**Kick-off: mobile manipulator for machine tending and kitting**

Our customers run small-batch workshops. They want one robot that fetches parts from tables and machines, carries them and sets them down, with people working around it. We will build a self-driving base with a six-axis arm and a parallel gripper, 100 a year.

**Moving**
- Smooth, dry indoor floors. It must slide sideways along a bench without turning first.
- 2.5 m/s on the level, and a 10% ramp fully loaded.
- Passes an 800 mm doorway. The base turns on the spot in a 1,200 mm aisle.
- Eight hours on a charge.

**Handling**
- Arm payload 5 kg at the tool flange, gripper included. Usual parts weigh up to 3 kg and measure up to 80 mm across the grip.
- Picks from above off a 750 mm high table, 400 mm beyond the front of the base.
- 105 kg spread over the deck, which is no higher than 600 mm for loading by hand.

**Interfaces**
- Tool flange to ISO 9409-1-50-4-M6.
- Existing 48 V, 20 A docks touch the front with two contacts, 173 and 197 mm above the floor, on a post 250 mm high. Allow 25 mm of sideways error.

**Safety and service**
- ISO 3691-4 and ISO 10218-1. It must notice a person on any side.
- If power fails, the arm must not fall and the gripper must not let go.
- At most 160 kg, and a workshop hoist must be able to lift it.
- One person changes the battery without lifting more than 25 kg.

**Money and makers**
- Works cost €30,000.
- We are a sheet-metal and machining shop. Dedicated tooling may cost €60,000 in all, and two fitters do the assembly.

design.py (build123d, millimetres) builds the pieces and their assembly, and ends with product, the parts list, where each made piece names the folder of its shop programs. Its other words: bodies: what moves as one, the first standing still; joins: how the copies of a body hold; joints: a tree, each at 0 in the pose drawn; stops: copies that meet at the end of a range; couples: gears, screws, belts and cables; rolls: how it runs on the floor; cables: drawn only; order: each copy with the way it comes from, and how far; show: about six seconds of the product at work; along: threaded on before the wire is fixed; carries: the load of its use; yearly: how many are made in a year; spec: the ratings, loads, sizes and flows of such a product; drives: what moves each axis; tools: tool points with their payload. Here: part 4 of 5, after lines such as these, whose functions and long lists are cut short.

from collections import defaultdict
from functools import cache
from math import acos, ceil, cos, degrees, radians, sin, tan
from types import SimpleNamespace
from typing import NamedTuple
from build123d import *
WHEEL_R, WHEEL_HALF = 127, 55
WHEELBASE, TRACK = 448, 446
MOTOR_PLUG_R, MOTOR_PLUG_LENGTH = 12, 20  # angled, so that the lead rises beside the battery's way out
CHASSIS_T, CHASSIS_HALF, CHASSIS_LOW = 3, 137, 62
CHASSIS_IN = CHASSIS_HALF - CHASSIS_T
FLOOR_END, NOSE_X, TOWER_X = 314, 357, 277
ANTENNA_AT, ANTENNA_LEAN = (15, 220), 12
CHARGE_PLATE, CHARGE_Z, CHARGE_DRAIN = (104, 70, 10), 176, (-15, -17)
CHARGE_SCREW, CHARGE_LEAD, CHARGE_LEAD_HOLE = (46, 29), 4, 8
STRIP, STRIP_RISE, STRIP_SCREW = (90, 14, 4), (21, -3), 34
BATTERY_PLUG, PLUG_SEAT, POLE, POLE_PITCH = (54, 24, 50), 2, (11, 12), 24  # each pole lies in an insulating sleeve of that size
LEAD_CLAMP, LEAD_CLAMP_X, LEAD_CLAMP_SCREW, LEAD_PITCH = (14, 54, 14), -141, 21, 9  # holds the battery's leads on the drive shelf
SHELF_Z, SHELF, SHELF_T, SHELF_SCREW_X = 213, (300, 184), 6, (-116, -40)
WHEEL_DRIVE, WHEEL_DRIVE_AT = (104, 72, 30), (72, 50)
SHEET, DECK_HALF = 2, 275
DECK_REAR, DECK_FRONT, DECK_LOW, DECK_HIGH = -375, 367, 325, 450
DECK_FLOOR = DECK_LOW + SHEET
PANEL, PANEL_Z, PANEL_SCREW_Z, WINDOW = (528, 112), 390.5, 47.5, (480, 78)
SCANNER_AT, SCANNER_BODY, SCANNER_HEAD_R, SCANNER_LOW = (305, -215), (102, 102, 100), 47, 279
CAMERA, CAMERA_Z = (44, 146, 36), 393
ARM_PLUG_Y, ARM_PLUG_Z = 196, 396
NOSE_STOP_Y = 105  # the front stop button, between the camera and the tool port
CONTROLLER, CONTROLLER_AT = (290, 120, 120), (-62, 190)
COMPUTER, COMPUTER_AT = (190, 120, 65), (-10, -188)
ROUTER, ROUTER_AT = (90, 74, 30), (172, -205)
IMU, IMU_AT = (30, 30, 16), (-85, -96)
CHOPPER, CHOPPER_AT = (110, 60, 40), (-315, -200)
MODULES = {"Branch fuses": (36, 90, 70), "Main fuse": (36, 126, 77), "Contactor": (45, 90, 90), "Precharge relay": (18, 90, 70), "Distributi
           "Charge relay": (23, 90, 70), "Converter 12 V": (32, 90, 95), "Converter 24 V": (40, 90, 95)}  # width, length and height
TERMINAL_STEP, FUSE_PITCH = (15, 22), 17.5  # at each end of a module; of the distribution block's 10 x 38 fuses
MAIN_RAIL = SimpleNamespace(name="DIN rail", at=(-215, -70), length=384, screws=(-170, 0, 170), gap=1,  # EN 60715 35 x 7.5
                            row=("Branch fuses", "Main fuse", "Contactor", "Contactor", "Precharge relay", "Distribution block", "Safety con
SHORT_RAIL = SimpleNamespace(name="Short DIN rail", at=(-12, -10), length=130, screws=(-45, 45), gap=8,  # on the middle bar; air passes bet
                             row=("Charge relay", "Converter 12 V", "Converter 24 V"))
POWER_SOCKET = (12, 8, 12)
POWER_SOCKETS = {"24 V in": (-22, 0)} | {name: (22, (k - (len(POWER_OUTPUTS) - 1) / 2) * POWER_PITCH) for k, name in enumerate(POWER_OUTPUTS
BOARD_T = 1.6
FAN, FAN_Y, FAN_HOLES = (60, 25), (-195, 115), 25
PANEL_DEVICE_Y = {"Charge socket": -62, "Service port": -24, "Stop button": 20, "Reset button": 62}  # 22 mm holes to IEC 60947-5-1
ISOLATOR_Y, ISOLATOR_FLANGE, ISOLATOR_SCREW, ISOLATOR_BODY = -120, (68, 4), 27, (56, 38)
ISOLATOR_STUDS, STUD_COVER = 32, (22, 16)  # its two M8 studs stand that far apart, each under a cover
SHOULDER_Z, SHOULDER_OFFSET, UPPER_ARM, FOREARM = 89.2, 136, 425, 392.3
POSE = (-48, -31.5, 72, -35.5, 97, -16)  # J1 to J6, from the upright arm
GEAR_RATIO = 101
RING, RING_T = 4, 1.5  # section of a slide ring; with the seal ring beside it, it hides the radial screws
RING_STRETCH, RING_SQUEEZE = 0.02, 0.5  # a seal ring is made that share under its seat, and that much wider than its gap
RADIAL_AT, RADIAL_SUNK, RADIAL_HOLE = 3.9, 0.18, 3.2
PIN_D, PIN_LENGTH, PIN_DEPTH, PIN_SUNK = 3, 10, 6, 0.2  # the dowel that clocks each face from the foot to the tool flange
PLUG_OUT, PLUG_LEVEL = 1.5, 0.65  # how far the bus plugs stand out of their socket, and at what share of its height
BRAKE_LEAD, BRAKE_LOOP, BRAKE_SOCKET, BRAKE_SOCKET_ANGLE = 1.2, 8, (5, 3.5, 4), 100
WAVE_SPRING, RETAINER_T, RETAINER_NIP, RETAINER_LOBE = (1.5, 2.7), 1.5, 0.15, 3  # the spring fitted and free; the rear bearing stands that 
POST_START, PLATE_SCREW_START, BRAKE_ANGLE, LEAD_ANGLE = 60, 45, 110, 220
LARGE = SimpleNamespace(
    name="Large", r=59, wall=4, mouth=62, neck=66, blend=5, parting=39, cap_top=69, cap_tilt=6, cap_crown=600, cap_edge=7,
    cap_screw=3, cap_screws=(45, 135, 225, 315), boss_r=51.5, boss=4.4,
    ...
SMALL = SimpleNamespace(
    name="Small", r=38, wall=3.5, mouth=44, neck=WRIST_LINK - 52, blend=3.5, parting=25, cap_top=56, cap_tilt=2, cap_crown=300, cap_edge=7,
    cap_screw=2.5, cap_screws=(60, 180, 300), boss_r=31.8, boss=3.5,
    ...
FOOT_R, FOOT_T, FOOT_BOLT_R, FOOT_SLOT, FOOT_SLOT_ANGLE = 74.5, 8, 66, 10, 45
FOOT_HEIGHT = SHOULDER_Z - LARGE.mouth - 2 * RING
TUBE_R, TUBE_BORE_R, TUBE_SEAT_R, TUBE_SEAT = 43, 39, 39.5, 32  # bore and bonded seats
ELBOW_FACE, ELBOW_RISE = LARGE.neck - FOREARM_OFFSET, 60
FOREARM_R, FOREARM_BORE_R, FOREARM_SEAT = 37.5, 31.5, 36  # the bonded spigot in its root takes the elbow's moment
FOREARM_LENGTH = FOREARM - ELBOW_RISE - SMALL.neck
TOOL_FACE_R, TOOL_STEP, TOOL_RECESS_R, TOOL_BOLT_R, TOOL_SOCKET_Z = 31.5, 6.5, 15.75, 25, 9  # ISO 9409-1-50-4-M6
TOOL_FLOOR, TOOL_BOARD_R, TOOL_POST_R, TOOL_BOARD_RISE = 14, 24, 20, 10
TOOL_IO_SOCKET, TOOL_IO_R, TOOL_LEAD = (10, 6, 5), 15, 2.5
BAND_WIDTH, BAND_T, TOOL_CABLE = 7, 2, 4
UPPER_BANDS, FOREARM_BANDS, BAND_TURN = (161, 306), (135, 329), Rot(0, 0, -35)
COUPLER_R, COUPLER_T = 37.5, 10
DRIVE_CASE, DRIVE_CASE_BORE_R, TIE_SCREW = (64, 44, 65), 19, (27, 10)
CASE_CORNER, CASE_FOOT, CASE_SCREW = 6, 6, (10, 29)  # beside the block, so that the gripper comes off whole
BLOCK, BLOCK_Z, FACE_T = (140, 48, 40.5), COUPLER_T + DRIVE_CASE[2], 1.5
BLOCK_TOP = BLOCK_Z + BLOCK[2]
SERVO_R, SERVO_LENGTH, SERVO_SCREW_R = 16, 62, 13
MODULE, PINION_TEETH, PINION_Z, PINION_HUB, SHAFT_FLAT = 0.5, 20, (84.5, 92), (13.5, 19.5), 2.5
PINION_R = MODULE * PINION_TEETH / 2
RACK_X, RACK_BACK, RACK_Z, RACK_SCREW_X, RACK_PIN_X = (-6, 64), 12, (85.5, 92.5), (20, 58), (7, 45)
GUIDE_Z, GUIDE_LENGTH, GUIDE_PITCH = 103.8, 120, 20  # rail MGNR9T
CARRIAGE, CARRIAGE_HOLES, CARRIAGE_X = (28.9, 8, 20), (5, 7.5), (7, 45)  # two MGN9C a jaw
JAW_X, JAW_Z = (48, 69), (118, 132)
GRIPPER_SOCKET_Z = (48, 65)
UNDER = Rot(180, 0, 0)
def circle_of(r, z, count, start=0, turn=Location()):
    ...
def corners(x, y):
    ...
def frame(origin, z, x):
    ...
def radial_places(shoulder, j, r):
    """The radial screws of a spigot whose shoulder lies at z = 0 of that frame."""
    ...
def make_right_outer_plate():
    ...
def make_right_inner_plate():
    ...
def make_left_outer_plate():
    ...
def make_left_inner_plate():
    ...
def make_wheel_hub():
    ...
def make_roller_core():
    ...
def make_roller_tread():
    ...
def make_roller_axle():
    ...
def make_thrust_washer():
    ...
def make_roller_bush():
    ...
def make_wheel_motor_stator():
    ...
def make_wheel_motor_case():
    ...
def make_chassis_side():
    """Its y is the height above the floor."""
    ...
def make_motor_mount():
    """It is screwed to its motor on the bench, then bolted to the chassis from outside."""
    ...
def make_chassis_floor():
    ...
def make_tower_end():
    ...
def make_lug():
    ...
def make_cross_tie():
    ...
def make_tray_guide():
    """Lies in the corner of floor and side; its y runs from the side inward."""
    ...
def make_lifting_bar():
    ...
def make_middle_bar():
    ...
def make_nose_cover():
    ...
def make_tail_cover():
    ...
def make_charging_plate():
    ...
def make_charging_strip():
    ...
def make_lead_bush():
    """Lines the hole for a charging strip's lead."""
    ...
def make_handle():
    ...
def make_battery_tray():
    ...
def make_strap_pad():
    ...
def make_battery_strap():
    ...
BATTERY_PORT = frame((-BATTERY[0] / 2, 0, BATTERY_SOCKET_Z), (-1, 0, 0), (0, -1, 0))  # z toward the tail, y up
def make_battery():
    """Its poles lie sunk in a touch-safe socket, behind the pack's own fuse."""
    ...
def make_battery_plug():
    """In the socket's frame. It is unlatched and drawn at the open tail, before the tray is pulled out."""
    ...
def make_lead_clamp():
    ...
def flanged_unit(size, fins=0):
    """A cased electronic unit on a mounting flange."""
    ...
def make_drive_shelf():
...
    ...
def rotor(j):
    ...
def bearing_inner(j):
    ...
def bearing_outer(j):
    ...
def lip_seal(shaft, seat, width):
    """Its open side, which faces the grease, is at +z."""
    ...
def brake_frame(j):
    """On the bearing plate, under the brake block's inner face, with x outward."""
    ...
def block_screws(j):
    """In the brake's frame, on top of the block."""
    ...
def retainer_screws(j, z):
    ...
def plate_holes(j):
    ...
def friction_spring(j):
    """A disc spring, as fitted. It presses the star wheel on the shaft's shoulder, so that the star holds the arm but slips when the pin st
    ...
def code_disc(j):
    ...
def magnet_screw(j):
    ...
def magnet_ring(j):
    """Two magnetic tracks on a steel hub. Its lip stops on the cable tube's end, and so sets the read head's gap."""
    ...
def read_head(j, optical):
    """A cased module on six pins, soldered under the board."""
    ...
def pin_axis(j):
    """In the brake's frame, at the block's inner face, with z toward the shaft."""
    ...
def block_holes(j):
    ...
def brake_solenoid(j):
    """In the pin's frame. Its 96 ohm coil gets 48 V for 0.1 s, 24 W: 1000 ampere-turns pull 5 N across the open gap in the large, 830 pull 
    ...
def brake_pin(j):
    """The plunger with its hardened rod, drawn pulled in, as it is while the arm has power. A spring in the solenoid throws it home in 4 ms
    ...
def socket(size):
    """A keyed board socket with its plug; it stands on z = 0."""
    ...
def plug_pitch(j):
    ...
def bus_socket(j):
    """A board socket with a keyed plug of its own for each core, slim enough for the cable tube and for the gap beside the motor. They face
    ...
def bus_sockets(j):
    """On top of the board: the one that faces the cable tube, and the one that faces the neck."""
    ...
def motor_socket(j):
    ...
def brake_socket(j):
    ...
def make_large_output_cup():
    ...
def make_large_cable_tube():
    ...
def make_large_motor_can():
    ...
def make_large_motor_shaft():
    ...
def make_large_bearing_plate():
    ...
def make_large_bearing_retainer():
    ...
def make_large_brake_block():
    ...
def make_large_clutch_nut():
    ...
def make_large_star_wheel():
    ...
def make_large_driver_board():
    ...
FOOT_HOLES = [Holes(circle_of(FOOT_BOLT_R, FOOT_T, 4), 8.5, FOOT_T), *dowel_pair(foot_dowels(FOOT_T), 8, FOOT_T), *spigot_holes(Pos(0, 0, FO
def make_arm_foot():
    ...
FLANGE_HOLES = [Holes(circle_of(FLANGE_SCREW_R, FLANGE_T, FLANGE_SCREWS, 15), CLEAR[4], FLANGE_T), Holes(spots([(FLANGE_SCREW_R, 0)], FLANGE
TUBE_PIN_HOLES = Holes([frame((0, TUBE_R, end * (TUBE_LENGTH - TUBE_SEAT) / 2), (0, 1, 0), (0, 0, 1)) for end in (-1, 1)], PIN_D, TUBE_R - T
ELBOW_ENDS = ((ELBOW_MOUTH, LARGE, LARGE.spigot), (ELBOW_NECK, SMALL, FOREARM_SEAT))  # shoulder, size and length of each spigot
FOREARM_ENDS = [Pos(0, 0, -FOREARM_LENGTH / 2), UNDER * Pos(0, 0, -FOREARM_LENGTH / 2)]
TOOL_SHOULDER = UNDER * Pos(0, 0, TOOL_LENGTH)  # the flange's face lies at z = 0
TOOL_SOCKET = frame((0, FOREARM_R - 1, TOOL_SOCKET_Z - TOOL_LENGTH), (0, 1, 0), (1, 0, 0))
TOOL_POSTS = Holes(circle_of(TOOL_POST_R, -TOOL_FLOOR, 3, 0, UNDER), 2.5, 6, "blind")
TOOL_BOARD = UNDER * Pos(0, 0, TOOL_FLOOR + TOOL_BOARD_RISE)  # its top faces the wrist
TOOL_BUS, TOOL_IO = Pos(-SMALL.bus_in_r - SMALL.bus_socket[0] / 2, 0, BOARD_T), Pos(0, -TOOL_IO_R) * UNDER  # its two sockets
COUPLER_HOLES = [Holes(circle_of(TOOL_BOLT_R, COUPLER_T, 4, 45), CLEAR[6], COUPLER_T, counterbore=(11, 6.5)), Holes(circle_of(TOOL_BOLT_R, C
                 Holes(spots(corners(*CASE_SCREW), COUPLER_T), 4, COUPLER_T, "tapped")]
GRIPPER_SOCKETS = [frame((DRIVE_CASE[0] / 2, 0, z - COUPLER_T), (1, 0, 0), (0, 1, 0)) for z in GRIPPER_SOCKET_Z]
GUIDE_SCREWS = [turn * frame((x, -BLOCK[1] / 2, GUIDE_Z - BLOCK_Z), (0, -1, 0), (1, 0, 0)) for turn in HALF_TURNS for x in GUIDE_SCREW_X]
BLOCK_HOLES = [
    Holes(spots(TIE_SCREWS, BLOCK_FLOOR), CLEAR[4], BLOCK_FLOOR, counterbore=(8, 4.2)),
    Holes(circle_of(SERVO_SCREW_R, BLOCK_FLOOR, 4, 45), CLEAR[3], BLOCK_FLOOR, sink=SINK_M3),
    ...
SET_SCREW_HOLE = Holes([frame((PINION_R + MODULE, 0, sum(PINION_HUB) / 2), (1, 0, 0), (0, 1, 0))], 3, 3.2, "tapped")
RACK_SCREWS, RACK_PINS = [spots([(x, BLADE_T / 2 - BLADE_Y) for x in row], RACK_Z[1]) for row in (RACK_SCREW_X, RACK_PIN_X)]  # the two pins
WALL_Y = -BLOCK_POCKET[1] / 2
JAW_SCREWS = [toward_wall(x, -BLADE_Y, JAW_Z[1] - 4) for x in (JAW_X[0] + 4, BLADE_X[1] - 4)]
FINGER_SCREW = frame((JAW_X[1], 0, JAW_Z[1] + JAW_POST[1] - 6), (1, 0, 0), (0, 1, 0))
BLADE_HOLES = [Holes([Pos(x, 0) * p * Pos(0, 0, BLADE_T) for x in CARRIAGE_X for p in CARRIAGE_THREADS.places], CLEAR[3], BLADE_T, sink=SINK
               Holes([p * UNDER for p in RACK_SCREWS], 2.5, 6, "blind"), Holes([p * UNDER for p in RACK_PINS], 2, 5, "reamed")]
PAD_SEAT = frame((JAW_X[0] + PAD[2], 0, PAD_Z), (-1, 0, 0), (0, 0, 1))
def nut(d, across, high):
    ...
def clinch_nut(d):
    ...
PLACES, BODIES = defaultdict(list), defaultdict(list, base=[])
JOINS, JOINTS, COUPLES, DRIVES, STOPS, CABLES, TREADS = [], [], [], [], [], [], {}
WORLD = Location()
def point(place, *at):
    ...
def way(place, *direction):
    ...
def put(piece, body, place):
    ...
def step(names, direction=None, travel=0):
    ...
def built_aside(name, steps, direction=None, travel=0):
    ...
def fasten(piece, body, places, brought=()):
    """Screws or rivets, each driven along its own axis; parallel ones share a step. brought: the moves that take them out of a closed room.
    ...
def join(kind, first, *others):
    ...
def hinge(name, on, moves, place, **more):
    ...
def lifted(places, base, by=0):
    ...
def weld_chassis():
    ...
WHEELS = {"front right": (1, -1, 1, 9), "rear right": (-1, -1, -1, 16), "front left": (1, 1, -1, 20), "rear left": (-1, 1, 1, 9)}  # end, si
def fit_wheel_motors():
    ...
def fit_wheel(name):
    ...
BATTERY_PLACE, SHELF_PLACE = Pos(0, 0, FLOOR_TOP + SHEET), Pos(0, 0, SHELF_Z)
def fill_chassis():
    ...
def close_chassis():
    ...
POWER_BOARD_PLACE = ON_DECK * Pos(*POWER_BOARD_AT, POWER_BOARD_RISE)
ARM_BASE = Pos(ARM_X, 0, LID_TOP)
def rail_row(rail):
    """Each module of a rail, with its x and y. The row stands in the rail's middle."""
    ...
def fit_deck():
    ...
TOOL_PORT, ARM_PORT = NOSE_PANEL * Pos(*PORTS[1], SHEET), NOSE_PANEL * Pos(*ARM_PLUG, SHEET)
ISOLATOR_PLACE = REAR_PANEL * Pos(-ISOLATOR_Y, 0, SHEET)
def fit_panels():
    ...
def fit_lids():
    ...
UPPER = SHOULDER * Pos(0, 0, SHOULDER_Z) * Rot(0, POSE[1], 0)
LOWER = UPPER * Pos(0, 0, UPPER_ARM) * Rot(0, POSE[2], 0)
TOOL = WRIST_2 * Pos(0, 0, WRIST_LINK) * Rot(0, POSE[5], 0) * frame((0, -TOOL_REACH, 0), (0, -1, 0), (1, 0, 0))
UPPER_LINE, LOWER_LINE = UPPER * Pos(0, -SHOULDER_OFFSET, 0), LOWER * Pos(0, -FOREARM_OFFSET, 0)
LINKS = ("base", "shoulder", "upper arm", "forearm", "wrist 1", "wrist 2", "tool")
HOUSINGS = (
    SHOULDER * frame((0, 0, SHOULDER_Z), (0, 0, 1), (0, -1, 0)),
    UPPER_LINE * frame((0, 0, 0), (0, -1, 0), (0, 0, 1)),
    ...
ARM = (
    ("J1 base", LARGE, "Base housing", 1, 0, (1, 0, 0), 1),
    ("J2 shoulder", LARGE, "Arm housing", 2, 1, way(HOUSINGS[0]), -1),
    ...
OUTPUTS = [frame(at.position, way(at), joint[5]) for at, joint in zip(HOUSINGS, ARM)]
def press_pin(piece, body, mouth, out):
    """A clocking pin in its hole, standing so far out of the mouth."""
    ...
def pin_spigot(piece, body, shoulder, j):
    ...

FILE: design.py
def build_joint(k):
    """A whole joint module but for its cap. The bearing plate goes on with its bearing, which is pressed by the inner ring."""
    name, j, housing_piece, fixed, moved, _, sense = ARM[k]
    at, out, case, output = HOUSINGS[k], OUTPUTS[k], LINKS[fixed], LINKS[moved]
    spinning, star_body, pin_body = f"{name} rotor", f"{name} slip clutch", f"{name} brake"
    up, down = way(at), way(at * UNDER)
    part = lambda piece, body=case, place=at: put(f"{j.name} {piece}", body, place)
    bolts = lambda d, length, body, places: fasten(f"Socket screw M{d}x{length}", body, places)

    shaft, magnets, bush = part("motor shaft", spinning), part("rotor", spinning), part("tube bush", spinning)
    bearings = [[part("bearing inner ring", spinning, at * Pos(0, 0, z)), part("bearing outer ring", case, at * Pos(0, 0, z))] for z in (j.bearing_z[0], rear_bearing(j))]
    can, seal, winding = part("motor can"), part("shaft seal", case, at * Pos(0, 0, spring_floor(j) - 1) * UNDER), part("stator")
    motor = [step(can), step(seal, down, 12), step(winding, up, 40), step(part("wave spring", case, at * Pos(0, 0, spring_floor(j))), up, 45)]
    motor += built_aside(f"{name} shaft", [step(shaft), step(bush, up, 15), step(magnets, up, 50), step(bearings[0], down, 40)], up, 75)
    plate, nipped = part("bearing plate"), rear_bearing(j) + j.bearing[2]
    located = [step(plate), step(bearings[1], up, 15), step(part("bearing retainer", case, at * Pos(0, 0, nipped)), up, 10), *fasten("Button screw M2.5x6", case, lifted(retainer_screws(j, nipped + RETAINER_T), at))]
    motor += built_aside(f"{name} bearing plate", located, up, 30) + bolts(j.plate_screw, j.plate_screw_length, case, lifted(plate_holes(j)[0].places, at))
    star, clutch, disc = part("star wheel", star_body, at * Rot(0, 0, BRAKE_ANGLE + 45) * Pos(0, 0, j.star[0])), part("clutch nut", spinning), part("code disc", spinning)
    springs = [part("friction spring", spinning, at * Pos(0, 0, j.star[1] + n * j.spring[2])) for n in range(j.springs)]
    motor += [step(one, up, 15) for one in (star, *springs, clutch, disc)]
    motor += fasten(f"Standoff M2.5x{j.board - j.plate_top}", case, lifted(plate_holes(j)[1].places, at))
    tee = put(housing_piece, case, at)
    neck_pin = press_pin(tee, case, at * NECK_HOLES[1].places[0], PIN_LENGTH - PIN_DEPTH) if housing_piece == "Arm housing" else pin_spigot(tee, case, at * neck_frame(j), j)
    steps = [step(tee), neck_pin, *built_aside(f"{name} motor", motor, down, 2 * j.r)]

    brake = at * brake_frame(j)
    pin = brake * pin_axis(j)
    solenoid, (d, length, _) = [part("brake solenoid", case, pin), part("brake pin", pin_body, pin)], j.solenoid_screw
    unit = [step(part("brake block", case, brake)), step(solenoid, way(pin * UNDER), 12), *bolts(d, length, case, lifted(block_holes(j)[2].places, brake, -d - 0.2))]
    steps += built_aside(pin_body, unit, up, 40) + bolts(*j.block_screw[:2], case, lifted(block_screws(j), brake))

    gear = [part("flexspline"), part("circular spline", output, out), part("wave generator", spinning)]
    steps += [step(gear, down, 45), *bolts(j.gear_screw, j.gear_screw_length, case, lifted(circle_of(j.gear_screw_r, j.ring_low, j.gear_screws, 180 / j.gear_screws, UNDER), at))]
    steps.append(press_pin(gear[1], output, out * cup_pin(j, j.output)[0], PIN_LENGTH - PIN_DEPTH))
    cup, nose_seal, tube = part("output cup", output, out), part("nose seal", output, out * Pos(0, 0, seal_floor(j))), part("cable tube", output, out)
    steps += [*built_aside(f"{name} output", [step(cup), step(nose_seal, up, 12), step(tube, up, 20)], down, 2 * j.r), *bolts(j.cup_screw, j.cup_screw_length, output, lifted(cup_holes(j)[0].places, out))]
    steps += [step(part("magnet ring", output), up, 40), *fasten("Set screw M2x6", output, lifted(magnet_screw(j).places, at, j.tube_r + 6 - j.magnet_r))]
    board, heads = part("driver board", case, at * Pos(0, 0, j.board)), [part("optical head"), part("magnetic head")]
    under = heads + [part("motor socket", case, at * motor_socket(j)), put("Brake socket", case, at * brake_socket(j))]
    above = [part("bus socket", case, at * place) for place in bus_sockets(j)]
    steps += built_aside(f"{name} board", [step(board), step(under, down, 10), step(above, up, 10)], up, 40) + bolts(2.5, 6, case, lifted(circle_of(j.post_r, j.board + BOARD_T, 3, POST_START), at))

    join("glue", can, winding)  # retaining compound
    join("glue", shaft, magnets)
    join("glue", clutch, disc)
    join("glue", cup, tube)  # it sets with the tube's tip in the bush
    join("press", can, seal)
    join("press", plate, bearings[1][1])
    join("press", cup, nose_seal)
    join("press", shaft, bush, bearings[0][0], bearings[1][0], gear[2])
    join("solder", board, *under, *above)
    hinge(name, LINKS[k], LINKS[k + 1], at, axis=[sense * v for v in up], range=[-360 - POSE[k], 360 - POSE[k]])
    hinge(spinning, case, spinning, at)
    hinge(star_body, spinning, star_body, at * Pos(0, 0, j.star[0]), holds_by=[springs[0], star])
    COUPLES.append({"follows": spinning, "drive": name, "ratio": GEAR_RATIO * sense * (moved - fixed), "between": [gear[2], gear[moved > fixed]], "unit": True})
    DRIVES.append({"joint": name, "by": [winding, magnets], "rated": j.rated, "peak": j.peak, "speed": 180, "brake": True})
    hinge(pin_body, case, pin_body, pin, type="slide", range=[0, j.pin_stroke])
    DRIVES.append({"joint": pin_body, "by": solenoid, "rated": j.pull / 10, "peak": j.pull, "speed": 200})  # across the open gap: at 2.4 W, and in the 24 W pulse that lifts the pin
    return steps


def close_cap(k):
    """Last, when the bus has been threaded through the joined arm and plugged in."""
    _, j, _, fixed, *_ = ARM[k]
    at, case, up = HOUSINGS[k], LINKS[fixed], way(HOUSINGS[k])
    steps = [step(put(f"{j.name} cap gasket", case, at * parting(j).location), up, 50), step(put(f"{j.name} cap", case, at), up, 50)]
    steps.append(step([put(f"{j.name} cap washer", case, p) for p in lifted(boss_tops(j), at, CAP_SEAT)], up, 50))
    return steps + fasten(f"Socket screw M{j.cap_screw}x8", case, lifted(boss_tops(j), at, CAP_SEAT + CAP_WASHER), brought=[[50 * v for v in up]])


def close_gap(j, shoulder, body, rings=("slide ring", "seal ring")):
    """The radial screws through a lip into its spigot, and the two thin rings that are drawn over them."""
    steps = fasten(f"Sunk screw M3x{j.radial_length}", body, radial_places(shoulder, j, j.lip_r - RADIAL_SUNK))
    rises = {"slide ring": RING, "seal ring": RING - RING_SQUEEZE}
    return steps + [{"put": [put(f"{j.name} {ring}", body, shoulder * Pos(0, 0, k * rises[ring]))], "in_place": "opened"} for k, ring in enumerate(rings)]


def output_gap(k):
    return close_gap(ARM[k][1], OUTPUTS[k] * lip_frame(ARM[k][1]), LINKS[ARM[k][4]])


def build_gripper():
    block_at, out = TOOL * Pos(0, 0, BLOCK_Z), way(TOOL)
    servo, pinion = [put("Gripper servo", "tool", block_at), put("Gripper servo shaft", "pinion", block_at)], put("Pinion", "pinion", TOOL * Pos(0, 0, PINION_Z[0]))
    hinge("pinion", "tool", "pinion", TOOL * Pos(0, 0, PINION_Z[0]))
    drive = [step(put("Gripper block", "tool", block_at)), step(servo, way(TOOL * UNDER), 25), *fasten("Sunk screw M3x12", "tool", lifted(BLOCK_HOLES[1].places, block_at))]
    case_at = TOOL * Pos(0, 0, COUPLER_T)
    steps = [step(put("Gripper case", "tool", case_at))]
    steps += [step([put("Gripper socket", "tool", case_at * p) for p in GRIPPER_SOCKETS], way(TOOL, 1, 0, 0), 15), *built_aside("gripper drive", drive, out, 70)]
    steps += fasten("Socket screw M4x12", "tool", lifted(BLOCK_HOLES[0].places, block_at, -4.2))
    jaws, after = [], []
    for name, turn in zip(("jaw 1", "jaw 2"), HALF_TURNS):
        at = TOOL * turn
        guide, rack = [put("Guide rail", "tool", at), *[put("Guide carriage", name, at * Pos(x, 0)) for x in CARRIAGE_X]], put("Rack", name, at)
        blade, pins = put("Jaw blade", name, at), [put("Dowel 2x10", name, p) for p in lifted(RACK_PINS, at, -6)]
        join("press", blade, *pins)
        jaw = [step(guide), step(blade, way(at, 0, 1, 0), 15), *fasten("Sunk screw M3x8", name, lifted(BLADE_HOLES[0].places, at)), step(pins, way(at * UNDER), 15), step(rack, way(at * UNDER), 15)]
        steps += built_aside(name, jaw + fasten("Socket screw M2.5x12", name, lifted(BLADE_HOLES[2].places, at, RACK_Z[1] - RACK_Z[0])), out, 50)
        finger, pad = put("Finger", name, at), put("Finger pad", name, at * PAD_SEAT)
        join("glue", finger, pad)
        jaws.append(put("Base jaw", name, at))
        after += [step(jaws[-1], out, 20), *fasten("Sunk screw M3x12", name, lifted(JAW_SCREWS, at)), step(finger, out, 40), *fasten("Black screw M3x12", name, [at * FINGER_SCREW]), step(pad, way(at * PAD_SEAT), 10)]
        JOINTS.append({"name": name, "type": "slide", "on": "tool", "moves": name, "at": point(at, sum(CARRIAGE_X) / 2, WALL_Y + 3, GUIDE_Z), "axis": way(at, -1, 0, 0), "range": [0, JAW_X[0]]})
        if name == "jaw 1":
            COUPLES.append({"follows": "pinion", "drive": name, "ratio": -1 / radians(PINION_R), "between": [pinion, rack]})
        else:
            COUPLES.append({"follows": name, "drive": "pinion", "ratio": -radians(PINION_R), "between": [rack, pinion]})
    steps += [*fasten("Sunk screw M4x8", "tool", lifted(GUIDE_SCREWS, block_at)), step(pinion, out, 50)]
    steps.append(step(put("Set screw M3x3", "pinion", TOOL * Pos(0, 0, PINION_Z[0]) * SET_SCREW_HOLE.places[0]), way(TOOL, 1, 0, 0), BLOCK[0] / 2))
    face = put("Gripper face", "tool", TOOL * Pos(0, 0, BLOCK_TOP))
    DRIVES.append({"joint": "jaw 1", "by": servo, "rated": 160, "peak": 240, "speed": 200, "brake": True})  # for both jaws: 80 N a finger
    STOPS.extend([{"joint": "jaw 1", "at": 0, "between": ["Jaw blade-1", face]}, {"joint": "jaw 1", "at": JAW_X[0], "between": jaws}])
    steps += [step(face, out, 25), *fasten("Button screw M2.5x6", "tool", lifted(BLOCK_HOLES[3].places, block_at, FACE_T)), *after]
    coupler = [step(put("Gripper coupler", "tool", TOOL), out, 20), *fasten("Socket screw M6x10", "tool", lifted(COUPLER_HOLES[0].places, TOOL, -6.5))]
    return coupler + built_aside("gripper", steps, out, 20) + fasten("Socket screw M4x12", "tool", lifted(COUPLER_HOLES[2].places, TOOL, CASE_FOOT))


def build_tool_flange():
    flange, pin = put("Tool flange", "tool", TOOL), put("Dowel 6x12", "tool", TOOL * Pos(0, TOOL_BOLT_R, -6))
    at, inward = TOOL * TOOL_BOARD, way(TOOL * UNDER)
    board, bus, io = put("Tool board", "tool", at), put("Small bus socket", "tool", at * TOOL_BUS), put("Tool board socket", "tool", at * TOOL_IO)
    join("press", flange, pin)
    join("solder", board, bus, io)
    steps = [step(flange), step(pin, way(TOOL), 12), pin_spigot(flange, "tool", TOOL * TOOL_SHOULDER, SMALL), step(put("Tool socket", "tool", TOOL * TOOL_SOCKET * Pos(0, 0, 1)), way(TOOL * TOOL_SOCKET), 15)]
    steps += fasten(f"Standoff M2.5x{TOOL_BOARD_RISE}", "tool", lifted(TOOL_POSTS.places, TOOL))
    steps += built_aside("tool board", [step(board), step(bus, inward, 10), step(io, way(TOOL), 10)], inward, 30)
    return steps + fasten("Socket screw M2.5x6", "tool", lifted(TOOL_POSTS.places, TOOL, TOOL_BOARD_RISE + BOARD_T))


def build_arm():
    module = lambda k, direction=None: built_aside(ARM[k][0], build_joint(k), direction, 30)
    steps = module(0) + module(1, way(HOUSINGS[1])) + output_gap(1)
    necks, upper_at = [HOUSINGS[k] * NECK_FACE for k in (1, 2)], UPPER_LINE * Pos(0, 0, UPPER_ARM / 2)
    upper_tube = put("Upper tube", "upper arm", upper_at)
    flanges = [put("Tube flange", "upper arm", p) for p in necks]
    join("glue", upper_tube, *flanges)  # epoxy
    bonded = [step(upper_tube), *[step(flange, way(p * UNDER), TUBE_SEAT + 10) for flange, p in zip(flanges, necks)]]
    steps += built_aside("upper tube", bonded + [press_pin(upper_tube, "upper arm", p, -PIN_SUNK) for p in lifted(TUBE_PIN_HOLES.places, upper_at)], way(UPPER), 20)
    flange_screws = lambda neck: [s for p in lifted(FLANGE_HOLES[0].places, neck) for s in fasten("Socket screw M4x12", "upper arm", [p], brought=[[60 * v for v in way(p, 1, 0, 0)]])]
    steps += flange_screws(necks[0]) + module(2, way(UPPER)) + flange_screws(necks[1])
    tube_at = LOWER_LINE * Pos(0, 0, ELBOW_RISE + FOREARM_LENGTH / 2) * Rot(0, 0, 90)
    elbow, lower_tube = put("Elbow", "forearm", LOWER_LINE), put("Forearm tube", "forearm", tube_at)
    join("glue", elbow, lower_tube)  # epoxy
    forearm = [step(elbow), *[pin_spigot(elbow, "forearm", LOWER_LINE * end, j) for end, j, _ in ELBOW_ENDS], step(lower_tube, way(LOWER), FOREARM_SEAT + 10)]
    forearm += close_gap(SMALL, tube_at * FOREARM_ENDS[0], "forearm", ("slide ring", "slide ring"))
    steps += built_aside("forearm", forearm, way(HOUSINGS[2] * UNDER), 20) + output_gap(2)
    steps += module(3, way(LOWER)) + close_gap(SMALL, tube_at * FOREARM_ENDS[1], "forearm")
    for k in (4, 5):
        steps += module(k, way(HOUSINGS[k - 1] * UNDER)) + output_gap(k - 1)
    steps += built_aside("tool flange", build_tool_flange(), way(TOOL), 20) + output_gap(5)
    for piece, body, tube, line, rises in (("Upper cable band", "upper arm", upper_tube, UPPER_LINE, UPPER_BANDS), ("Forearm cable band", "forearm", lower_tube, LOWER_LINE, FOREARM_BANDS)):
        bands = [put(piece, body, line * Pos(0, 0, z) * BAND_TURN) for z in rises]
        join("tie", tube, *bands)
        steps.append({"put": bands, "in_place": "tied"})
    return steps


def mount_arm():
    connector = put("Base connector", "base", ARM_BASE * BASE_PLUG)
    join("glue", "Arm adapter-1", connector)  # on its adhesive foot
    grommet = put("Foot grommet", "base", ARM_BASE * Rot(0, 0, FOOT_SLOT_ANGLE) * frame((LARGE.neck_bore - 0.8, 0, FOOT_SLOT / 2), (1, 0, 0), (0, 1, 0)))
    foot = put("Arm foot", "base", ARM_BASE)
    steps = [step(connector, (0, 0, 1), 20), step(grommet, (0, 0, 1), 20), *built_aside("foot", [step(foot), pin_spigot(foot, "base", ARM_BASE * Pos(0, 0, FOOT_HEIGHT), LARGE)], (0, 0, 1), 30)]
    steps += fasten("Black socket screw M8x20", "base", lifted(FOOT_HOLES[0].places, ARM_BASE)) + built_aside("arm", build_arm(), (0, 0, 1), 30) + output_gap(0)
    return steps + [s for k in range(len(ARM)) for s in close_cap(k)] + build_gripper()


ORDER = weld_chassis() + fit_wheel_motors() + fill_chassis() + [s for name in WHEELS for s in fit_wheel(name)] + fit_deck() + close_chassis() + fit_panels() + fit_lids() + mount_arm()


# ================================================================ cables; their ways inside the covers
BEND = 4  # cable diameters
RED, DARK, ORANGE, DATA = "red rubber", "black rubber", "orange rubber", "#2f6db5 rubber"


def on(body, place, *points):
    return [(body, Vector(point(place, *p))) for p in points]


def on_base(*points):
    return on("base", WORLD, *points)


def cable(d, finish, through):
    CABLES.append({"d": d, "finish": finish, "through": [[body, [round(v, 3) for v in at], [round(v, 5) for v in along.normalized()]] for body, at, along in through]})


def laid(d, finish, line, bend=BEND):
    """A cable in straight runs, bent round each corner of its line."""
    runs = [b - a for (_, a), (_, b) in zip(line, line[1:])]
    reach = [0, *[tan(radians(a.get_angle(b)) / 2) for a, b in zip(runs, runs[1:])], 0]
    room = [run.length / (a + b) if a + b > 1e-6 else bend * d for run, a, b in zip(runs, reach, reach[1:])]
    through = [(*line[0], runs[0])]
    for k, (body, corner) in enumerate(line[1:-1], 1):
        back = reach[k] * min(bend * d, room[k - 1], room[k])
        through += [(body, corner - runs[k - 1].normalized() * back, runs[k - 1]), (body, corner + runs[k].normalized() * back, runs[k])]
    through.append((*line[-1], runs[-1]))
    cable(d, finish, [a for a, b in zip(through, through[1:]) if (a[1] - b[1]).length > 0.3] + through[-1:])


def draped(d, finish, line, held):
    """A cable in free curves through the points of its line. held: its direction where a plug or band holds it, by the point's index."""
    at = [p for _, p in line]
    along = lambda k: (at[k + 1] - at[k]).normalized() + (at[k] - at[k - 1]).normalized()
    held = {k % len(line): Vector(direction) for k, direction in held.items()}
    cable(d, finish, [(body, p, held[k] if k in held else along(k)) for k, (body, p) in enumerate(line)])


BRANCH, FUSE, CONTACTOR_1, CONTACTOR_2, PRECHARGE, DISTRIBUTOR, SAFETY, RELAY, CONVERTER_12, CONVERTER_24 = rail_row(MAIN_RAIL) + rail_row(SHORT_RAIL)
FRONT, REAR = 1, -1


def terminal(module, end, across, rise):
    """From a rail module's terminal up to that height."""
    name, x, y = module
    _, length, height = MODULES[name]
    return onto(x + end * (length - TERMINAL_STEP[0]) / 2, y + across, DECK_FLOOR + height - TERMINAL_STEP[1], rise)[::-1]


def topside(module, along, across, rise):
    """From a plug on top of a rail module up to that height."""
    name, x, y = module
    return onto(x + along, y + across, DECK_FLOOR + MODULES[name][2], rise)[::-1]


def fused(k):
    """How far across the distribution block that fuse stands."""
    return (k + 0.5) * FUSE_PITCH - MODULES["Distribution block"][0] / 2


def onto(x, y, top, rise):
    return [(x, y, rise), (x, y, top)]


def behind_panel(device, length, across=0, straight=30):
    """Straight into the back of a device in the rear panel."""
    y = PANEL_DEVICE_Y[device] + across
    return [(DECK_REAR + length + straight, y, PANEL_Z), (DECK_REAR - SHEET + length, y, PANEL_Z)]


def wire(d, finish, *points):
    laid(d, finish, on_base(*points))


def from_battery(lane, riser, rise):
    """From the battery's plug in a loop at the tail, through the lead clamp, and up between the drives."""
    plug, level = point(BATTERY_PLACE * BATTERY_PORT, -lane * POLE_PITCH / 2, 0, PLUG_SEAT + BATTERY_PLUG[2]), SHELF_Z + SHELF_T + LEAD_CLAMP[2] / 2
    loop, y = -305, lane * LEAD_PITCH
    return [plug, (loop, plug[1], plug[2]), (loop, y, level), (riser, y, level), (riser, y, rise)]


def onto_isolator(side, rise):
    x, y, z = point(ISOLATOR_PLACE, -side * ISOLATOR_STUDS / 2, 0, -ISOLATOR_BODY[1] - STUD_COVER[1])
    return [(x + 30, y, rise), (x + 30, y, z), (x, y, z)]


def wire_power():
    drive_top = SHELF_Z + SHELF_T + WHEEL_DRIVE[2]
    wire(7, RED, *from_battery(-1, -72, 452), *terminal(FUSE, FRONT, 0, 452)[::-1])
    wire(7, DARK, *from_battery(1, -72, 420), *terminal(DISTRIBUTOR, FRONT, 61, 420)[::-1])
    wire(7, RED, *terminal(FUSE, REAR, 5, 450), *onto_isolator(-1, 450))
    wire(7, RED, *terminal(CONTACTOR_1, REAR, -4, 466), *onto_isolator(1, 466))
    wire(7, RED, *terminal(CONTACTOR_1, FRONT, 0, 450), *terminal(CONTACTOR_2, REAR, -4, 450)[::-1])
    wire(7, RED, *terminal(CONTACTOR_2, FRONT, -4, 450), *terminal(DISTRIBUTOR, REAR, fused(0), 450)[::-1])
    wire(6, ORANGE, *terminal(DISTRIBUTOR, FRONT, fused(0), 490), *onto(CHOPPER_AT[0], CHOPPER_AT[1] + 30, DECK_FLOOR + CHOPPER[2], 490))
    wire(7, ORANGE, *terminal(DISTRIBUTOR, FRONT, fused(3), 488), *onto(-150, 170, DECK_FLOOR + CONTROLLER[2], 488))
    wire(8, ORANGE, (CONTROLLER_AT[0] + CONTROLLER[0] / 2, ARM_PLUG_Y, ARM_PLUG_Z), point(ARM_PORT, 0, 0, -14))
    for (x, y), fuse, low in zip(corners(*WHEEL_DRIVE_AT), (5, 4, 2, 1), (291, 278, 278, 291)):
        end, side, lane = x / abs(x), y / abs(y), DISTRIBUTOR[2] + fused(fuse)
        wire(6, ORANGE, *terminal(DISTRIBUTOR, FRONT, fused(fuse), 400), (-110, lane, 400), (-110, lane, low), *onto(x + 10, y - 10 * side, drive_top, low))
        outlet, level = x + end * WHEEL_DRIVE[0] / 2, drive_top - WHEEL_DRIVE[2] / 2
        wire(8, ORANGE, (outlet, 72 * side, level), (outlet + 30 * end, 72 * side, level), *onto(end * WHEELBASE / 2, side * (CHASSIS_IN - MOTOR_PLUG_LENGTH / 2), WHEEL_R + MOTOR_PLUG_R, level))
    for rise, colour, x, y, end in ((STRIP_RISE[0], RED, -66, -50, terminal(RELAY, FRONT, 4, 410)), (STRIP_RISE[1], DARK, -90, 20, terminal(DISTRIBUTOR, FRONT, 43, 410))):
        z = CHARGE_Z + rise
        wire(CHARGE_LEAD, colour, (NOSE_X + CHARGE_PLATE[2], 0, z), (235 + rise, 0, z), (235 + rise, 0, 305), (x, y, 305), (x, y, end[1][2]), *end[::-1])
    wire(4, RED, *terminal(RELAY, REAR, -6, 420), *terminal(BRANCH, FRONT, -13, 420)[::-1])
    wire(4, RED, *behind_panel("Charge socket", 30, -4)[::-1], (-315, -66, 478), *terminal(BRANCH, FRONT, -5, 478)[::-1])
    wire(4, DARK, *behind_panel("Charge socket", 30, 4)[::-1], (-315, -58, 432), *terminal(DISTRIBUTOR, REAR, 43, 432)[::-1])
    wire(4, RED, *terminal(BRANCH, REAR, -9, 410), *terminal(FUSE, REAR, -9, 410)[::-1])
    for end in (REAR, FRONT):
        wire(2.5, RED, *terminal(CONTACTOR_2, end, 12, 410), *terminal(PRECHARGE, end, 0, 410)[::-1])
    wire(3, RED, *terminal(CONTACTOR_1, REAR, -16, 420), *terminal(BRANCH, REAR, 9, 420)[::-1])
    wire(3, RED, *terminal(BRANCH, FRONT, 9, 430), (-125, -215, 430), (-70, -60, 430), *terminal(CONVERTER_12, REAR, -10, 430)[::-1])
    wire(3, DARK, *terminal(DISTRIBUTOR, FRONT, 52, 430), (-100, -20, 430), *terminal(CONVERTER_12, REAR, -2, 430)[::-1])
    wire(5, DARK, *terminal(CONVERTER_12, REAR, 8, 422), *terminal(CONVERTER_24, REAR, 8, 422)[::-1])

def wire_control():
    computer_face, router_top, scanner_top = COMPUTER_AT[1] + COMPUTER[1] / 2, DECK_FLOOR + ROUTER[2], DECK_FLOOR + 3 + SCANNER_BODY[2]
    computer_front, computer_rear = [COMPUTER_AT[0] + end * COMPUTER[0] / 2 for end in (FRONT, REAR)]
    controller_face, drive_top, fan_top = CONTROLLER_AT[1] - CONTROLLER[1] / 2, SHELF_Z + SHELF_T + WHEEL_DRIVE[2], PANEL_Z + FAN[0] / 2
    outlet = lambda name, rise: onto(*point(POWER_BOARD_PLACE, *POWER_SOCKETS[name], BOARD_T + POWER_SOCKET[2]), rise)
    router = lambda x, y, rise: onto(ROUTER_AT[0] + x, ROUTER_AT[1] + y, router_top, rise)
    plug = lambda k: point(TOOL_PORT, 4 * k, 0, -14)
    across_deck = lambda y, z: [(104, y, z), (104, -150, z)]  # behind the arm's stand

    wire(4, RED, *terminal(CONVERTER_24, FRONT, 0, 420), *outlet("24 V in", 420))
    wire(4, RED, *outlet("Safety controller", 418)[::-1], (50, 74, 418), *terminal(SAFETY, FRONT, -16, 418)[::-1])
    wire(4, RED, *outlet("Tool port", 408)[::-1], (60, 101, 408), (-100, 101, 408), (-150, 101, 448), *topside(SAFETY, 25, 10.5, 448)[::-1])
    wire(4, RED, *terminal(SAFETY, FRONT, 17, 418), (95, 122, 418), (135, plug(-1)[1], 418), (280, plug(-1)[1], PANEL_Z), plug(-1))
    wire(4, RED, *outlet("Arm controller", 395)[::-1], (60, 95, 395), (60, controller_face, 395))
    wire(4, RED, *outlet("Wheel drives", 372)[::-1], (60, -25, 372), (45, -76, 372), (-45, -76, 372), (-68, -62, 372), (-68, -62, 276), *onto(-45, -50, drive_top, 276))
    wire(2.5, DARK, *outlet("Right fan", 402)[::-1], (70, -262, 402), (-290, -262, 402), (-330, -240, 436), *onto(DECK_REAR + FAN[1] / 2, FAN_Y[0] - 20, fan_top, 436))
    wire(2.5, DARK, *outlet("Left fan", 428)[::-1], (40, 122, 428), (-250, 122, 436), *onto(DECK_REAR + FAN[1] / 2, FAN_Y[1] + 20, fan_top, 436))
    wire(4, RED, *terminal(CONVERTER_12, FRONT, -8, 426), (25, -95, 426), (25, -95, 365), (25, computer_face, 365))
    wire(3, RED, *terminal(CONVERTER_12, FRONT, 6, 418), (70, -120, 418), *router(-35, -10, 418))

    wire(4, DARK, *terminal(SAFETY, REAR, -16, 445), (-300, PANEL_DEVICE_Y["Stop button"], 445), *behind_panel("Stop button", 45))
    nose_stop = DECK_FRONT + SHEET - 45
    wire(4, DARK, *terminal(SAFETY, FRONT, 10, 418), (-140, 92, 418), (60, 92, 418), (104, NOSE_STOP_Y, 418), (260, NOSE_STOP_Y, 418), (nose_stop - 30, NOSE_STOP_Y, PANEL_Z), (nose_stop, NOSE_STOP_Y, PANEL_Z))
    wire(4, DARK, *terminal(SAFETY, REAR, -4, 425), (-305, PANEL_DEVICE_Y["Reset button"], 425), *behind_panel("Reset button", 40))
    wire(5, DARK, *terminal(SAFETY, REAR, 12, 465), *onto(12 - SCANNER_AT[0], -12 - SCANNER_AT[1], scanner_top, 465))
    wire(5, DARK, *terminal(SAFETY, FRONT, -7, 436), *across_deck(83.5, 436), (200, -160, 460), *onto(SCANNER_AT[0] - 12, SCANNER_AT[1] + 12, scanner_top, 460))
    wire(4, DARK, *terminal(SAFETY, FRONT, 3, 427), (-90, 93.5, 427), (-90, controller_face, 427))
    for module, along in ((CONTACTOR_1, -20), (CONTACTOR_2, -12), (PRECHARGE, -4)):
        wire(2.5, DARK, *topside(SAFETY, along, -16, 434), *topside(module, along, 0, 434)[::-1])
    wire(2.5, DARK, *topside(SAFETY, 25, -16, 440), (-100, -45, 440), *topside(RELAY, -15, -4, 440)[::-1])
    for (x, y), across, lane, rise, low in zip(corners(*WHEEL_DRIVE_AT), (4, -14, -5, 13), (-66, -104, -92, -78), (474, 450, 458, 466), (300, 274, 308, 314)):
        wire(4, DARK, *topside(SAFETY, 12, across, rise), (lane, 56, rise), (lane, 56, low), *onto(x - 20, y + 30 * y / abs(y), drive_top, low))
    wire(5, DATA, *topside(SAFETY, -10, 15, 476), (-130, 110, 476), (-75, 110, 445), *across_deck(110, 445), *router(-10, 10, 445))

    bus = [(x + 35, y + 20 * y / abs(y)) for x, y in corners(*WHEEL_DRIVE_AT)]
    wire(4, DATA, (-62, computer_face, 365), (-62, -100, 365), (-82, -64, 365), (-82, -64, 284), *onto(-108, -58, drive_top, 284))
    for a, b in ((2, 3), (3, 0), (0, 1)):
        wire(4, DATA, *onto(bus[a][0] + 8, bus[a][1], drive_top, 267)[::-1], *onto(*bus[b], drive_top, 267))
    wire(4, DATA, *from_battery(0, -105, 264), (-60, 22, 264), *onto(bus[1][0] + 8, bus[1][1] - 25, drive_top, 264))
    wire(3, DATA, (IMU_AT[0], computer_face, 370), *onto(*IMU_AT, DECK_FLOOR + IMU[2], 370))
    wire(4, DATA, (computer_front, -145, 365), (310, -145, 365), (310, 0, CAMERA_Z), (DECK_FRONT + SHEET + 1, 0, CAMERA_Z))
    wire(4, DATA, (computer_rear, -137, 365), (-150, -137, 365), (-150, -137, 468), (-315, PANEL_DEVICE_Y["Service port"], 468), *behind_panel("Service port", 30))
    wire(5, DATA, (computer_front, ROUTER_AT[1], 345), (ROUTER_AT[0] - ROUTER[0] / 2, ROUTER_AT[1], 345))
    wire(5, DATA, *router(30, -22, 460)[::-1], *onto(SCANNER_AT[0] + 12, SCANNER_AT[1] - 12, scanner_top, 460))
    wire(5, DATA, *router(5, 10, 454)[::-1], *across_deck(118, 454)[::-1], (20, 118, 445), (-75, 118, 445), (-130, 118, 460), (-230, 125, 476), *onto(-12 - SCANNER_AT[0], 12 - SCANNER_AT[1], scanner_top, 476))
    wire(5, DATA, *router(-22, 22, 385)[::-1], *across_deck(80, 385)[::-1], (74, 105, 385), (74, controller_face, 385))
    wire(5, DATA, *router(20, 22, 402)[::-1], *across_deck(plug(1)[1] + 8, 402)[::-1], (280, plug(1)[1], PANEL_Z), plug(1))
    for side, x, way_on, rise in ((-1, -96, [(-60, -110, 410)], 410), (1, -68, across_deck(66, 376), 376)):
        socket = (ANTENNA_AT[0], side * (CHASSIS_HALF - 9), ANTENNA_AT[1])
        wire(3, DARK, socket, (socket[0], side * 105, socket[2]), (socket[0], side * 105, 295), (x, side * 68, 295), (x, side * 68, rise), *way_on, *router(-35, 25 * side, rise))


def bus_point(body, place, at, pitch):
    """A point of the bus, with the step from one core to the next along that frame's y."""
    return body, Vector(point(place, *at)), Vector(way(place, 0, 1, 0)) * pitch


def to_axis(body, board, j):
    """From the plugs of a board's inner socket to its axis."""
    level = BOARD_T + PLUG_LEVEL * j.bus_socket[2]
    return [bus_point(body, board, (PLUG_OUT - j.bus_in_r, 0, level), plug_pitch(j)), bus_point(body, board, (0, 0, level), j.core_pitch)]


def by_tube(k):
    """From a joint's board down its cable tube."""
    _, j, _, fixed, *_ = ARM[k]
    return to_axis(LINKS[fixed], HOUSINGS[k] * Pos(0, 0, j.board), j)


def by_neck(k, cores):
    """From a joint's board down past its motor, and out along its neck."""
    _, j, _, fixed, *_ = ARM[k]
    gap, level = (j.can_r + j.r - j.wall) / 2 + 0.3, j.board + BOARD_T + PLUG_LEVEL * j.bus_socket[2]
    places = ((j.bus_out_r + PLUG_OUT, 0, level), plug_pitch(j)), ((gap, 0, level), plug_pitch(j)), ((gap, 0, 0), cores.core_pitch)
    return [bus_point(LINKS[fixed], HOUSINGS[k], at, pitch) for at, pitch in places]


def lay_bus(cores, line):
    """Plus, data pair and minus as loose silicone cores side by side. Where their row turns along a run, they wind round each other."""
    wound = line[:1]
    for (body, start, row), (next_body, end, next_row) in zip(line, line[1:]):
        turn = row.get_signed_angle(next_row, end - start) if row.get_angle(next_row) > 45 else 0
        count = ceil(abs(turn) / 45)
        for n in range(1, count):
            share = 0.2 + 0.6 * n / count
            wound.append((body if share < 0.5 else next_body, start + (end - start) * share, row.rotate(Axis((0, 0, 0), end - start), turn * n / count)))
        wound.append((next_body, end, next_row))
    for lane, d, finish in ((-1, cores.core, RED), (0, cores.pair, DATA), (1, cores.core, DARK)):
        laid(d, finish, [(body, at + row * lane) for body, at, row in wound], 3.2)


def wire_arm():
    """The bus goes from board to board; it twists along each cable tube."""
    foot = ARM_BASE * Rot(0, 0, FOOT_SLOT_ANGLE)
    lay_bus(LARGE, [bus_point("base", ARM_BASE * BASE_PLUG, (-9, 0, 6), plug_pitch(LARGE)), bus_point("base", foot, (0, 0, 6), LARGE.core_pitch), *by_tube(0)[::-1]])
    lay_bus(LARGE, by_neck(0, LARGE) + by_tube(1)[::-1])
    lay_bus(LARGE, by_neck(1, LARGE) + by_neck(2, LARGE)[::-1])
    elbow = [bus_point("forearm", LOWER_LINE * Rot(0, 0, -90), at, LARGE.core_pitch) for at in ((20, 0, 0), (0, 0, 40))]
    lay_bus(LARGE, by_tube(2) + elbow + by_neck(3, LARGE)[::-1])
    for k in (3, 4):
        lay_bus(SMALL, by_tube(k) + by_neck(k + 1, SMALL)[::-1])
    lay_bus(SMALL, by_tube(5) + to_axis("tool", TOOL * TOOL_BOARD, SMALL)[::-1])
    laid(TOOL_LEAD, DARK, on("tool", TOOL, (0, TOOL_IO_R + TOOL_IO_SOCKET[1] / 2, TOOL_SOCKET.position.Z)) + on("tool", TOOL * TOOL_SOCKET, (0, 0, -10)))
    for at, (_, j, _, fixed, *_) in zip(HOUSINGS, ARM):
        body, r = LINKS[fixed], j.solenoid[0] / 2
        laid(j.motor_lead, ORANGE, on(body, at * Rot(0, 0, LEAD_ANGLE), (j.lead_r, 0, j.stator[1]), (j.lead_r, 0, j.board - j.motor_socket[2])))
        coil = [(r + out, 0, -j.brake_block[0] - j.solenoid[1] / 2) for out in (0, BRAKE_LOOP)]
        plug = [(0, -BRAKE_SOCKET[1] / 2 - out, BRAKE_SOCKET[2] / 2) for out in (BRAKE_LOOP, 0)]
        laid(BRAKE_LEAD, DARK, on(body, at * brake_frame(j) * pin_axis(j), *coil) + on(body, at * brake_socket(j), *plug))
    for z in GRIPPER_SOCKET_Z:
        laid(2, DARK, on("tool", TOOL, (DRIVE_CASE[0] / 2 - 11, 0, z), (SERVO_R, 0, z)))


TOOL_CABLE_WAYS = (  # in the frames of the base, the upper arm, the forearm and the tool
    ([(458, 161, 389), (473, 162, 366), (458, 165, 341), (421, 170, 327), (342, 185, 313), (275, 235, 308), (245, 283, 322), (225, 287, 420), (190, 286, 495), (180, 268, 524), (194, 225, 517),
      (166, 178, 516), (112, 103, 515), (78, 59, 516), (44, 46, 508), (2, 31, 510), (-24, 8, 526)],
     [(-75, -12, 5), (-68, 14, 70)], [(-47, 37, 335), (-54, 60, 368), (-72, 104, 420)], [(-58, 0, 40)], [(-52, 48, 365), (-45, 80, 390), (-21, 128, 416), (-2, 157, 454)], [(226, -75, 28), (195, -32, 61), (153, -10, 73), (110, -2, 72)]),
    ([(425, 149, 345), (427, 149, 315), (412, 149, 294), (386, 152, 301), (348, 165, 316), (290, 230, 312), (256, 283, 322), (233, 287, 420), (202, 286, 492), (194, 266, 520), (200, 222, 522),
      (170, 170, 536), (115, 100, 528), (80, 56, 520), (44, 38, 507), (14, 32, 514), (-2, 22, 535)],
     [(-84, 2, 15), (-74, 12, 70)], [(-48, 33, 335), (-57, 57, 368), (-77, 104, 420)], [(-60, -6, 40)], [(-57.5, 50, 371), (-56, 78, 405), (-41, 113, 435), (-25, 148, 471)], [(236, -64, 9), (211, -44, 36), (158, -23, 51), (95, -10, 52)]),
)


def wire_outside():
    foot = ARM_BASE * Rot(0, 0, FOOT_SLOT_ANGLE) * Pos(0, 0, FOOT_SLOT / 2)
    line = on("base", ARM_PORT, (0, 43, 70)) + on_base((420, 222, 464), (385, 268, 440), (340, 289, 420), (255, 297, 440), (185, 297, 486), (170, 264, 511), (204, 190, 508), (250, 128, 508), (266, 96, 508))
    line += on("base", foot, (FOOT_R + 6, 0, 0), (37, 0, 0))
    draped(7, "#a3a4a6 rubber", line, {0: (0, 0, 1), -2: way(foot, -1, 0, 0), -1: way(foot, -1, 0, 0)})
    for k, (deck, shoulder, upper, elbow, lower, loop) in enumerate(TOOL_CABLE_WAYS):
        beside = (0.5 - k) * (TOOL_CABLE + 0.2)
        band = lambda body, link, r, z: on(body, link * Pos(0, 0, z) * BAND_TURN, (-r - TOOL_CABLE / 2 - 0.05, beside, 0))
        line = on("base", TOOL_PORT * TOOL_PLUG_ENDS[k], (0, 0, 0)) + on_base(*deck) + on("upper arm", UPPER_LINE, *shoulder)
        held = {0: way(TOOL_PORT * TOOL_PLUG_ENDS[k]), len(line): way(UPPER), len(line) + 1: way(UPPER), -1: way(TOOL, -1, 0, 0)}
        line += [p for z in UPPER_BANDS for p in band("upper arm", UPPER_LINE, TUBE_R, z)] + on("upper arm", UPPER_LINE, *upper) + on("forearm", LOWER_LINE, *elbow)
        held |= {len(line): way(LOWER), len(line) + 1: way(LOWER)}
        line += [p for z in FOREARM_BANDS for p in band("forearm", LOWER_LINE, FOREARM_R, z)] + on("forearm", LOWER_LINE, *lower)
        draped(TOOL_CABLE, DARK, line + on("tool", TOOL, *loop, (DRIVE_CASE[0] / 2 + 9, 0, GRIPPER_SOCKET_Z[1 - k])), held)


wire_power()
wire_control()
wire_arm()
wire_outside()


def copies(piece, shape):
    return [place * shape for place in PLACES[piece]]


if __name__ == "__main__":
    assembly = Compound(children=[
        *copies("Chassis floor", make_chassis_floor()),  # Chassis floor
        *copies("Clinch nut M6", clinch_nut(6)),  # Clinch nut M6
        *copies("Chassis side", make_chassis_side()),  # Chassis side
        *copies("Motor mount", make_motor_mount()),  # Motor mount
        *copies("Lug", make_lug()),  # Lug
        *copies("Cross tie", make_cross_tie()),  # Cross tie
        *copies("Tray guide", make_tray_guide()),  # Tray guide
        *copies("Tower end", make_tower_end()),  # Tower end
        *copies("Lifting bar", make_lifting_bar()),  # Lifting bar
        *copies("Middle bar", make_middle_bar()),  # Middle bar
        *copies("Wheel motor stator", make_wheel_motor_stator()),  # Wheel motor stator
        *copies("Wheel motor case", make_wheel_motor_case()),  # Wheel motor case
        *copies("Battery tray", make_battery_tray()),  # Battery tray
        *copies("Handle", make_handle()),  # Handle
        *copies("Battery", make_battery()),  # Battery
        *copies("Battery plug", make_battery_plug()),  # Battery plug
        *copies("Lead clamp", make_lead_clamp()),  # Lead clamp
        *copies("Battery strap", make_battery_strap()),  # Battery strap
        *copies("Strap pad", make_strap_pad()),  # Strap pad
        *copies("Nut M5", nut(5, 8, 4.7)),  # Nut M5
        *copies("Drive shelf", make_drive_shelf()),  # Drive shelf
        *copies("Wheel drive", flanged_unit(WHEEL_DRIVE)),  # Wheel drive
        *copies("Antenna", make_antenna()),  # Antenna
        *copies("Antenna nut", nut(6, 10, 3.2)),  # Antenna nut
        *copies("Wheel hub", make_wheel_hub()),  # Wheel hub
        *copies("Right outer plate", make_right_outer_plate()),  # Right outer plate
        *copies("Right inner plate", make_right_inner_plate()),  # Right inner plate
        *copies("Roller core", make_roller_core()),  # Roller core
        *copies("Roller tread", make_roller_tread()),  # Roller tread
        *copies("Roller bush", make_roller_bush()),  # Roller bush
        *copies("Roller axle", make_roller_axle()),  # Roller axle
        *copies("Thrust washer", make_thrust_washer()),  # Thrust washer
        *copies("Left outer plate", make_left_outer_plate()),  # Left outer plate
        *copies("Left inner plate", make_left_inner_plate()),  # Left inner plate
        *copies("Deck box", make_deck_box()),  # Deck box
        *copies("Clinch nut M4", clinch_nut(4)),  # Clinch nut M4
        *copies("Clinch nut M2.5", clinch_nut(2.5)),  # Clinch nut M2.5
        *copies("Lid rail", make_lid_rail()),  # Lid rail
        *copies("Name plate", make_name_plate()),  # Name plate
        *copies("Hatch trim", make_hatch_trim()),  # Hatch trim
        *copies("Scanner", make_scanner()),  # Scanner
        *copies("Scanner bracket", make_scanner_bracket()),  # Scanner bracket
        *copies("Arm controller", flanged_unit(CONTROLLER, fins=7)),  # Arm controller
        *copies("Computer", flanged_unit(COMPUTER, fins=11)),  # Computer
        *copies("Router", flanged_unit(ROUTER)),  # Router
        *copies("Inertial unit", flanged_unit(IMU)),  # Inertial unit
        *copies("Brake chopper", flanged_unit(CHOPPER, fins=5)),  # Brake chopper
        *copies("DIN rail", din_rail(MAIN_RAIL)),  # DIN rail
        *copies("Short DIN rail", din_rail(SHORT_RAIL)),  # Short DIN rail
        *copies("Branch fuses", rail_module(*MODULES["Branch fuses"])),  # Branch fuses
        *copies("Charge relay", rail_module(*MODULES["Charge relay"])),  # Charge relay
        *copies("Main fuse", rail_module(*MODULES["Main fuse"])),  # Main fuse
        *copies("Contactor", rail_module(*MODULES["Contactor"])),  # Contactor
        *copies("Distribution block", rail_module(*MODULES["Distribution block"])),  # Distribution block
        *copies("Converter 12 V", rail_module(*MODULES["Converter 12 V"])),  # Converter 12 V
        *copies("Converter 24 V", rail_module(*MODULES["Converter 24 V"])),  # Converter 24 V
        *copies("Safety controller", rail_module(*MODULES["Safety controller"])),  # Safety controller
        *copies("Precharge relay", rail_module(*MODULES["Precharge relay"])),  # Precharge relay
        *copies("Power board", make_power_board()),  # Power board
        *copies("Power socket", socket(POWER_SOCKET)),  # Power socket
        *copies("Arm adapter", make_arm_adapter()),  # Arm adapter
        *copies("Arm stand", make_arm_stand()),  # Arm stand
        *copies("Stand rib", make_stand_rib()),  # Stand rib
        *copies("Nut M8", nut(8, 13, 6.8)),  # Nut M8
        *copies("Nose cover", make_nose_cover()),  # Nose cover
        *copies("Lead bush", make_lead_bush()),  # Lead bush
        *copies("Charging plate", make_charging_plate()),  # Charging plate
        *copies("Charging strip", make_charging_strip()),  # Charging strip
        *copies("Tail cover", make_tail_cover()),  # Tail cover
        *copies("Eye bolt", make_eye_bolt()),  # Eye bolt
        *copies("Nose panel", make_nose_panel()),  # Nose panel
        *copies("Clinch nut M3", clinch_nut(3)),  # Clinch nut M3
        *copies("Camera bracket", make_camera_bracket()),  # Camera bracket
        *copies("Camera", make_camera()),  # Camera
        *copies("Port blank", make_port_blank()),  # Port blank
        *copies("Tool port", make_tool_port()),  # Tool port
        *copies("Arm plug", make_arm_plug()),  # Arm plug
        *copies("Panel nut", nut(22, 27, 5)),  # Panel nut
        *copies("Rear panel", make_rear_panel()),  # Rear panel
        *copies("Isolator", make_isolator()),  # Isolator
        *copies("Charge socket", make_charge_socket()),  # Charge socket
        *copies("Service port", make_service_port()),  # Service port
        *copies("Stop button", make_stop_button()),  # Stop button
        *copies("Reset button", make_reset_button()),  # Reset button
        *copies("Fan", make_fan()),  # Fan
        *copies("Front lid top", make_front_lid_top()),  # Front lid top
        *copies("Front lid", make_front_lid()),  # Front lid
        *copies("Rear lid top", make_rear_lid_top()),  # Rear lid top
        *copies("Rear lid", make_rear_lid()),  # Rear lid
        *copies("Lid hinge", make_lid_hinge()),  # Lid hinge
        *copies("Lid stay", make_lid_stay()),  # Lid stay
        *copies("Base connector", make_base_connector()),  # Base connector
        *copies("Foot grommet", make_foot_grommet()),  # Foot grommet
        *copies("Arm foot", make_arm_foot()),  # Arm foot
        *copies("Large motor shaft", make_large_motor_shaft()),  # Large motor shaft
        *copies("Large tube bush", tube_bush(LARGE)),  # Large tube bush
        *copies("Large rotor", rotor(LARGE)),  # Large rotor
        *copies("Large bearing inner ring", bearing_inner(LARGE)),  # Large bearing inner ring
        *copies("Large bearing outer ring", bearing_outer(LARGE)),  # Large bearing outer ring
        *copies("Large motor can", make_large_motor_can()),  # Large motor can
        *copies("Large shaft seal", lip_seal(*LARGE.seal)),  # Large shaft seal
        *copies("Large stator", stator(LARGE)),  # Large stator
        *copies("Large bearing plate", make_large_bearing_plate()),  # Large bearing plate
        *copies("Large wave spring", wave_spring(LARGE)),  # Large wave spring
        *copies("Large bearing retainer", make_large_bearing_retainer()),  # Large bearing retainer
        *copies("Large brake block", make_large_brake_block()),  # Large brake block
        *copies("Large star wheel", make_large_star_wheel()),  # Large star wheel
        *copies("Large clutch nut", make_large_clutch_nut()),  # Large clutch nut
        *copies("Large code disc", code_disc(LARGE)),  # Large code disc
        *copies("Large friction spring", friction_spring(LARGE)),  # Large friction spring
        *copies("Large brake solenoid", brake_solenoid(LARGE)),  # Large brake solenoid
        *copies("Large brake pin", brake_pin(LARGE)),  # Large brake pin
        *copies("Base housing", make_base_housing()),  # Base housing
        *copies("Large flexspline", flexspline(LARGE)),  # Large flexspline
        *copies("Large circular spline", circular_spline(LARGE)),  # Large circular spline
        *copies("Large wave generator", wave_generator(LARGE)),  # Large wave generator
        *copies("Large output cup", make_large_output_cup()),  # Large output cup
        *copies("Large nose seal", lip_seal(*LARGE.nose_seal)),  # Large nose seal
        *copies("Large cable tube", make_large_cable_tube()),  # Large cable tube
        *copies("Large magnet ring", magnet_ring(LARGE)),  # Large magnet ring
        *copies("Large driver board", make_large_driver_board()),  # Large driver board
        *copies("Large optical head", read_head(LARGE, optical=True)),  # Large optical head
        *copies("Large magnetic head", read_head(LARGE, optical=False)),  # Large magnetic head
        *copies("Large motor socket", socket(LARGE.motor_socket)),  # Large motor socket
        *copies("Brake socket", socket(BRAKE_SOCKET)),  # Brake socket
        *copies("Large bus socket", bus_socket(LARGE)),  # Large bus socket
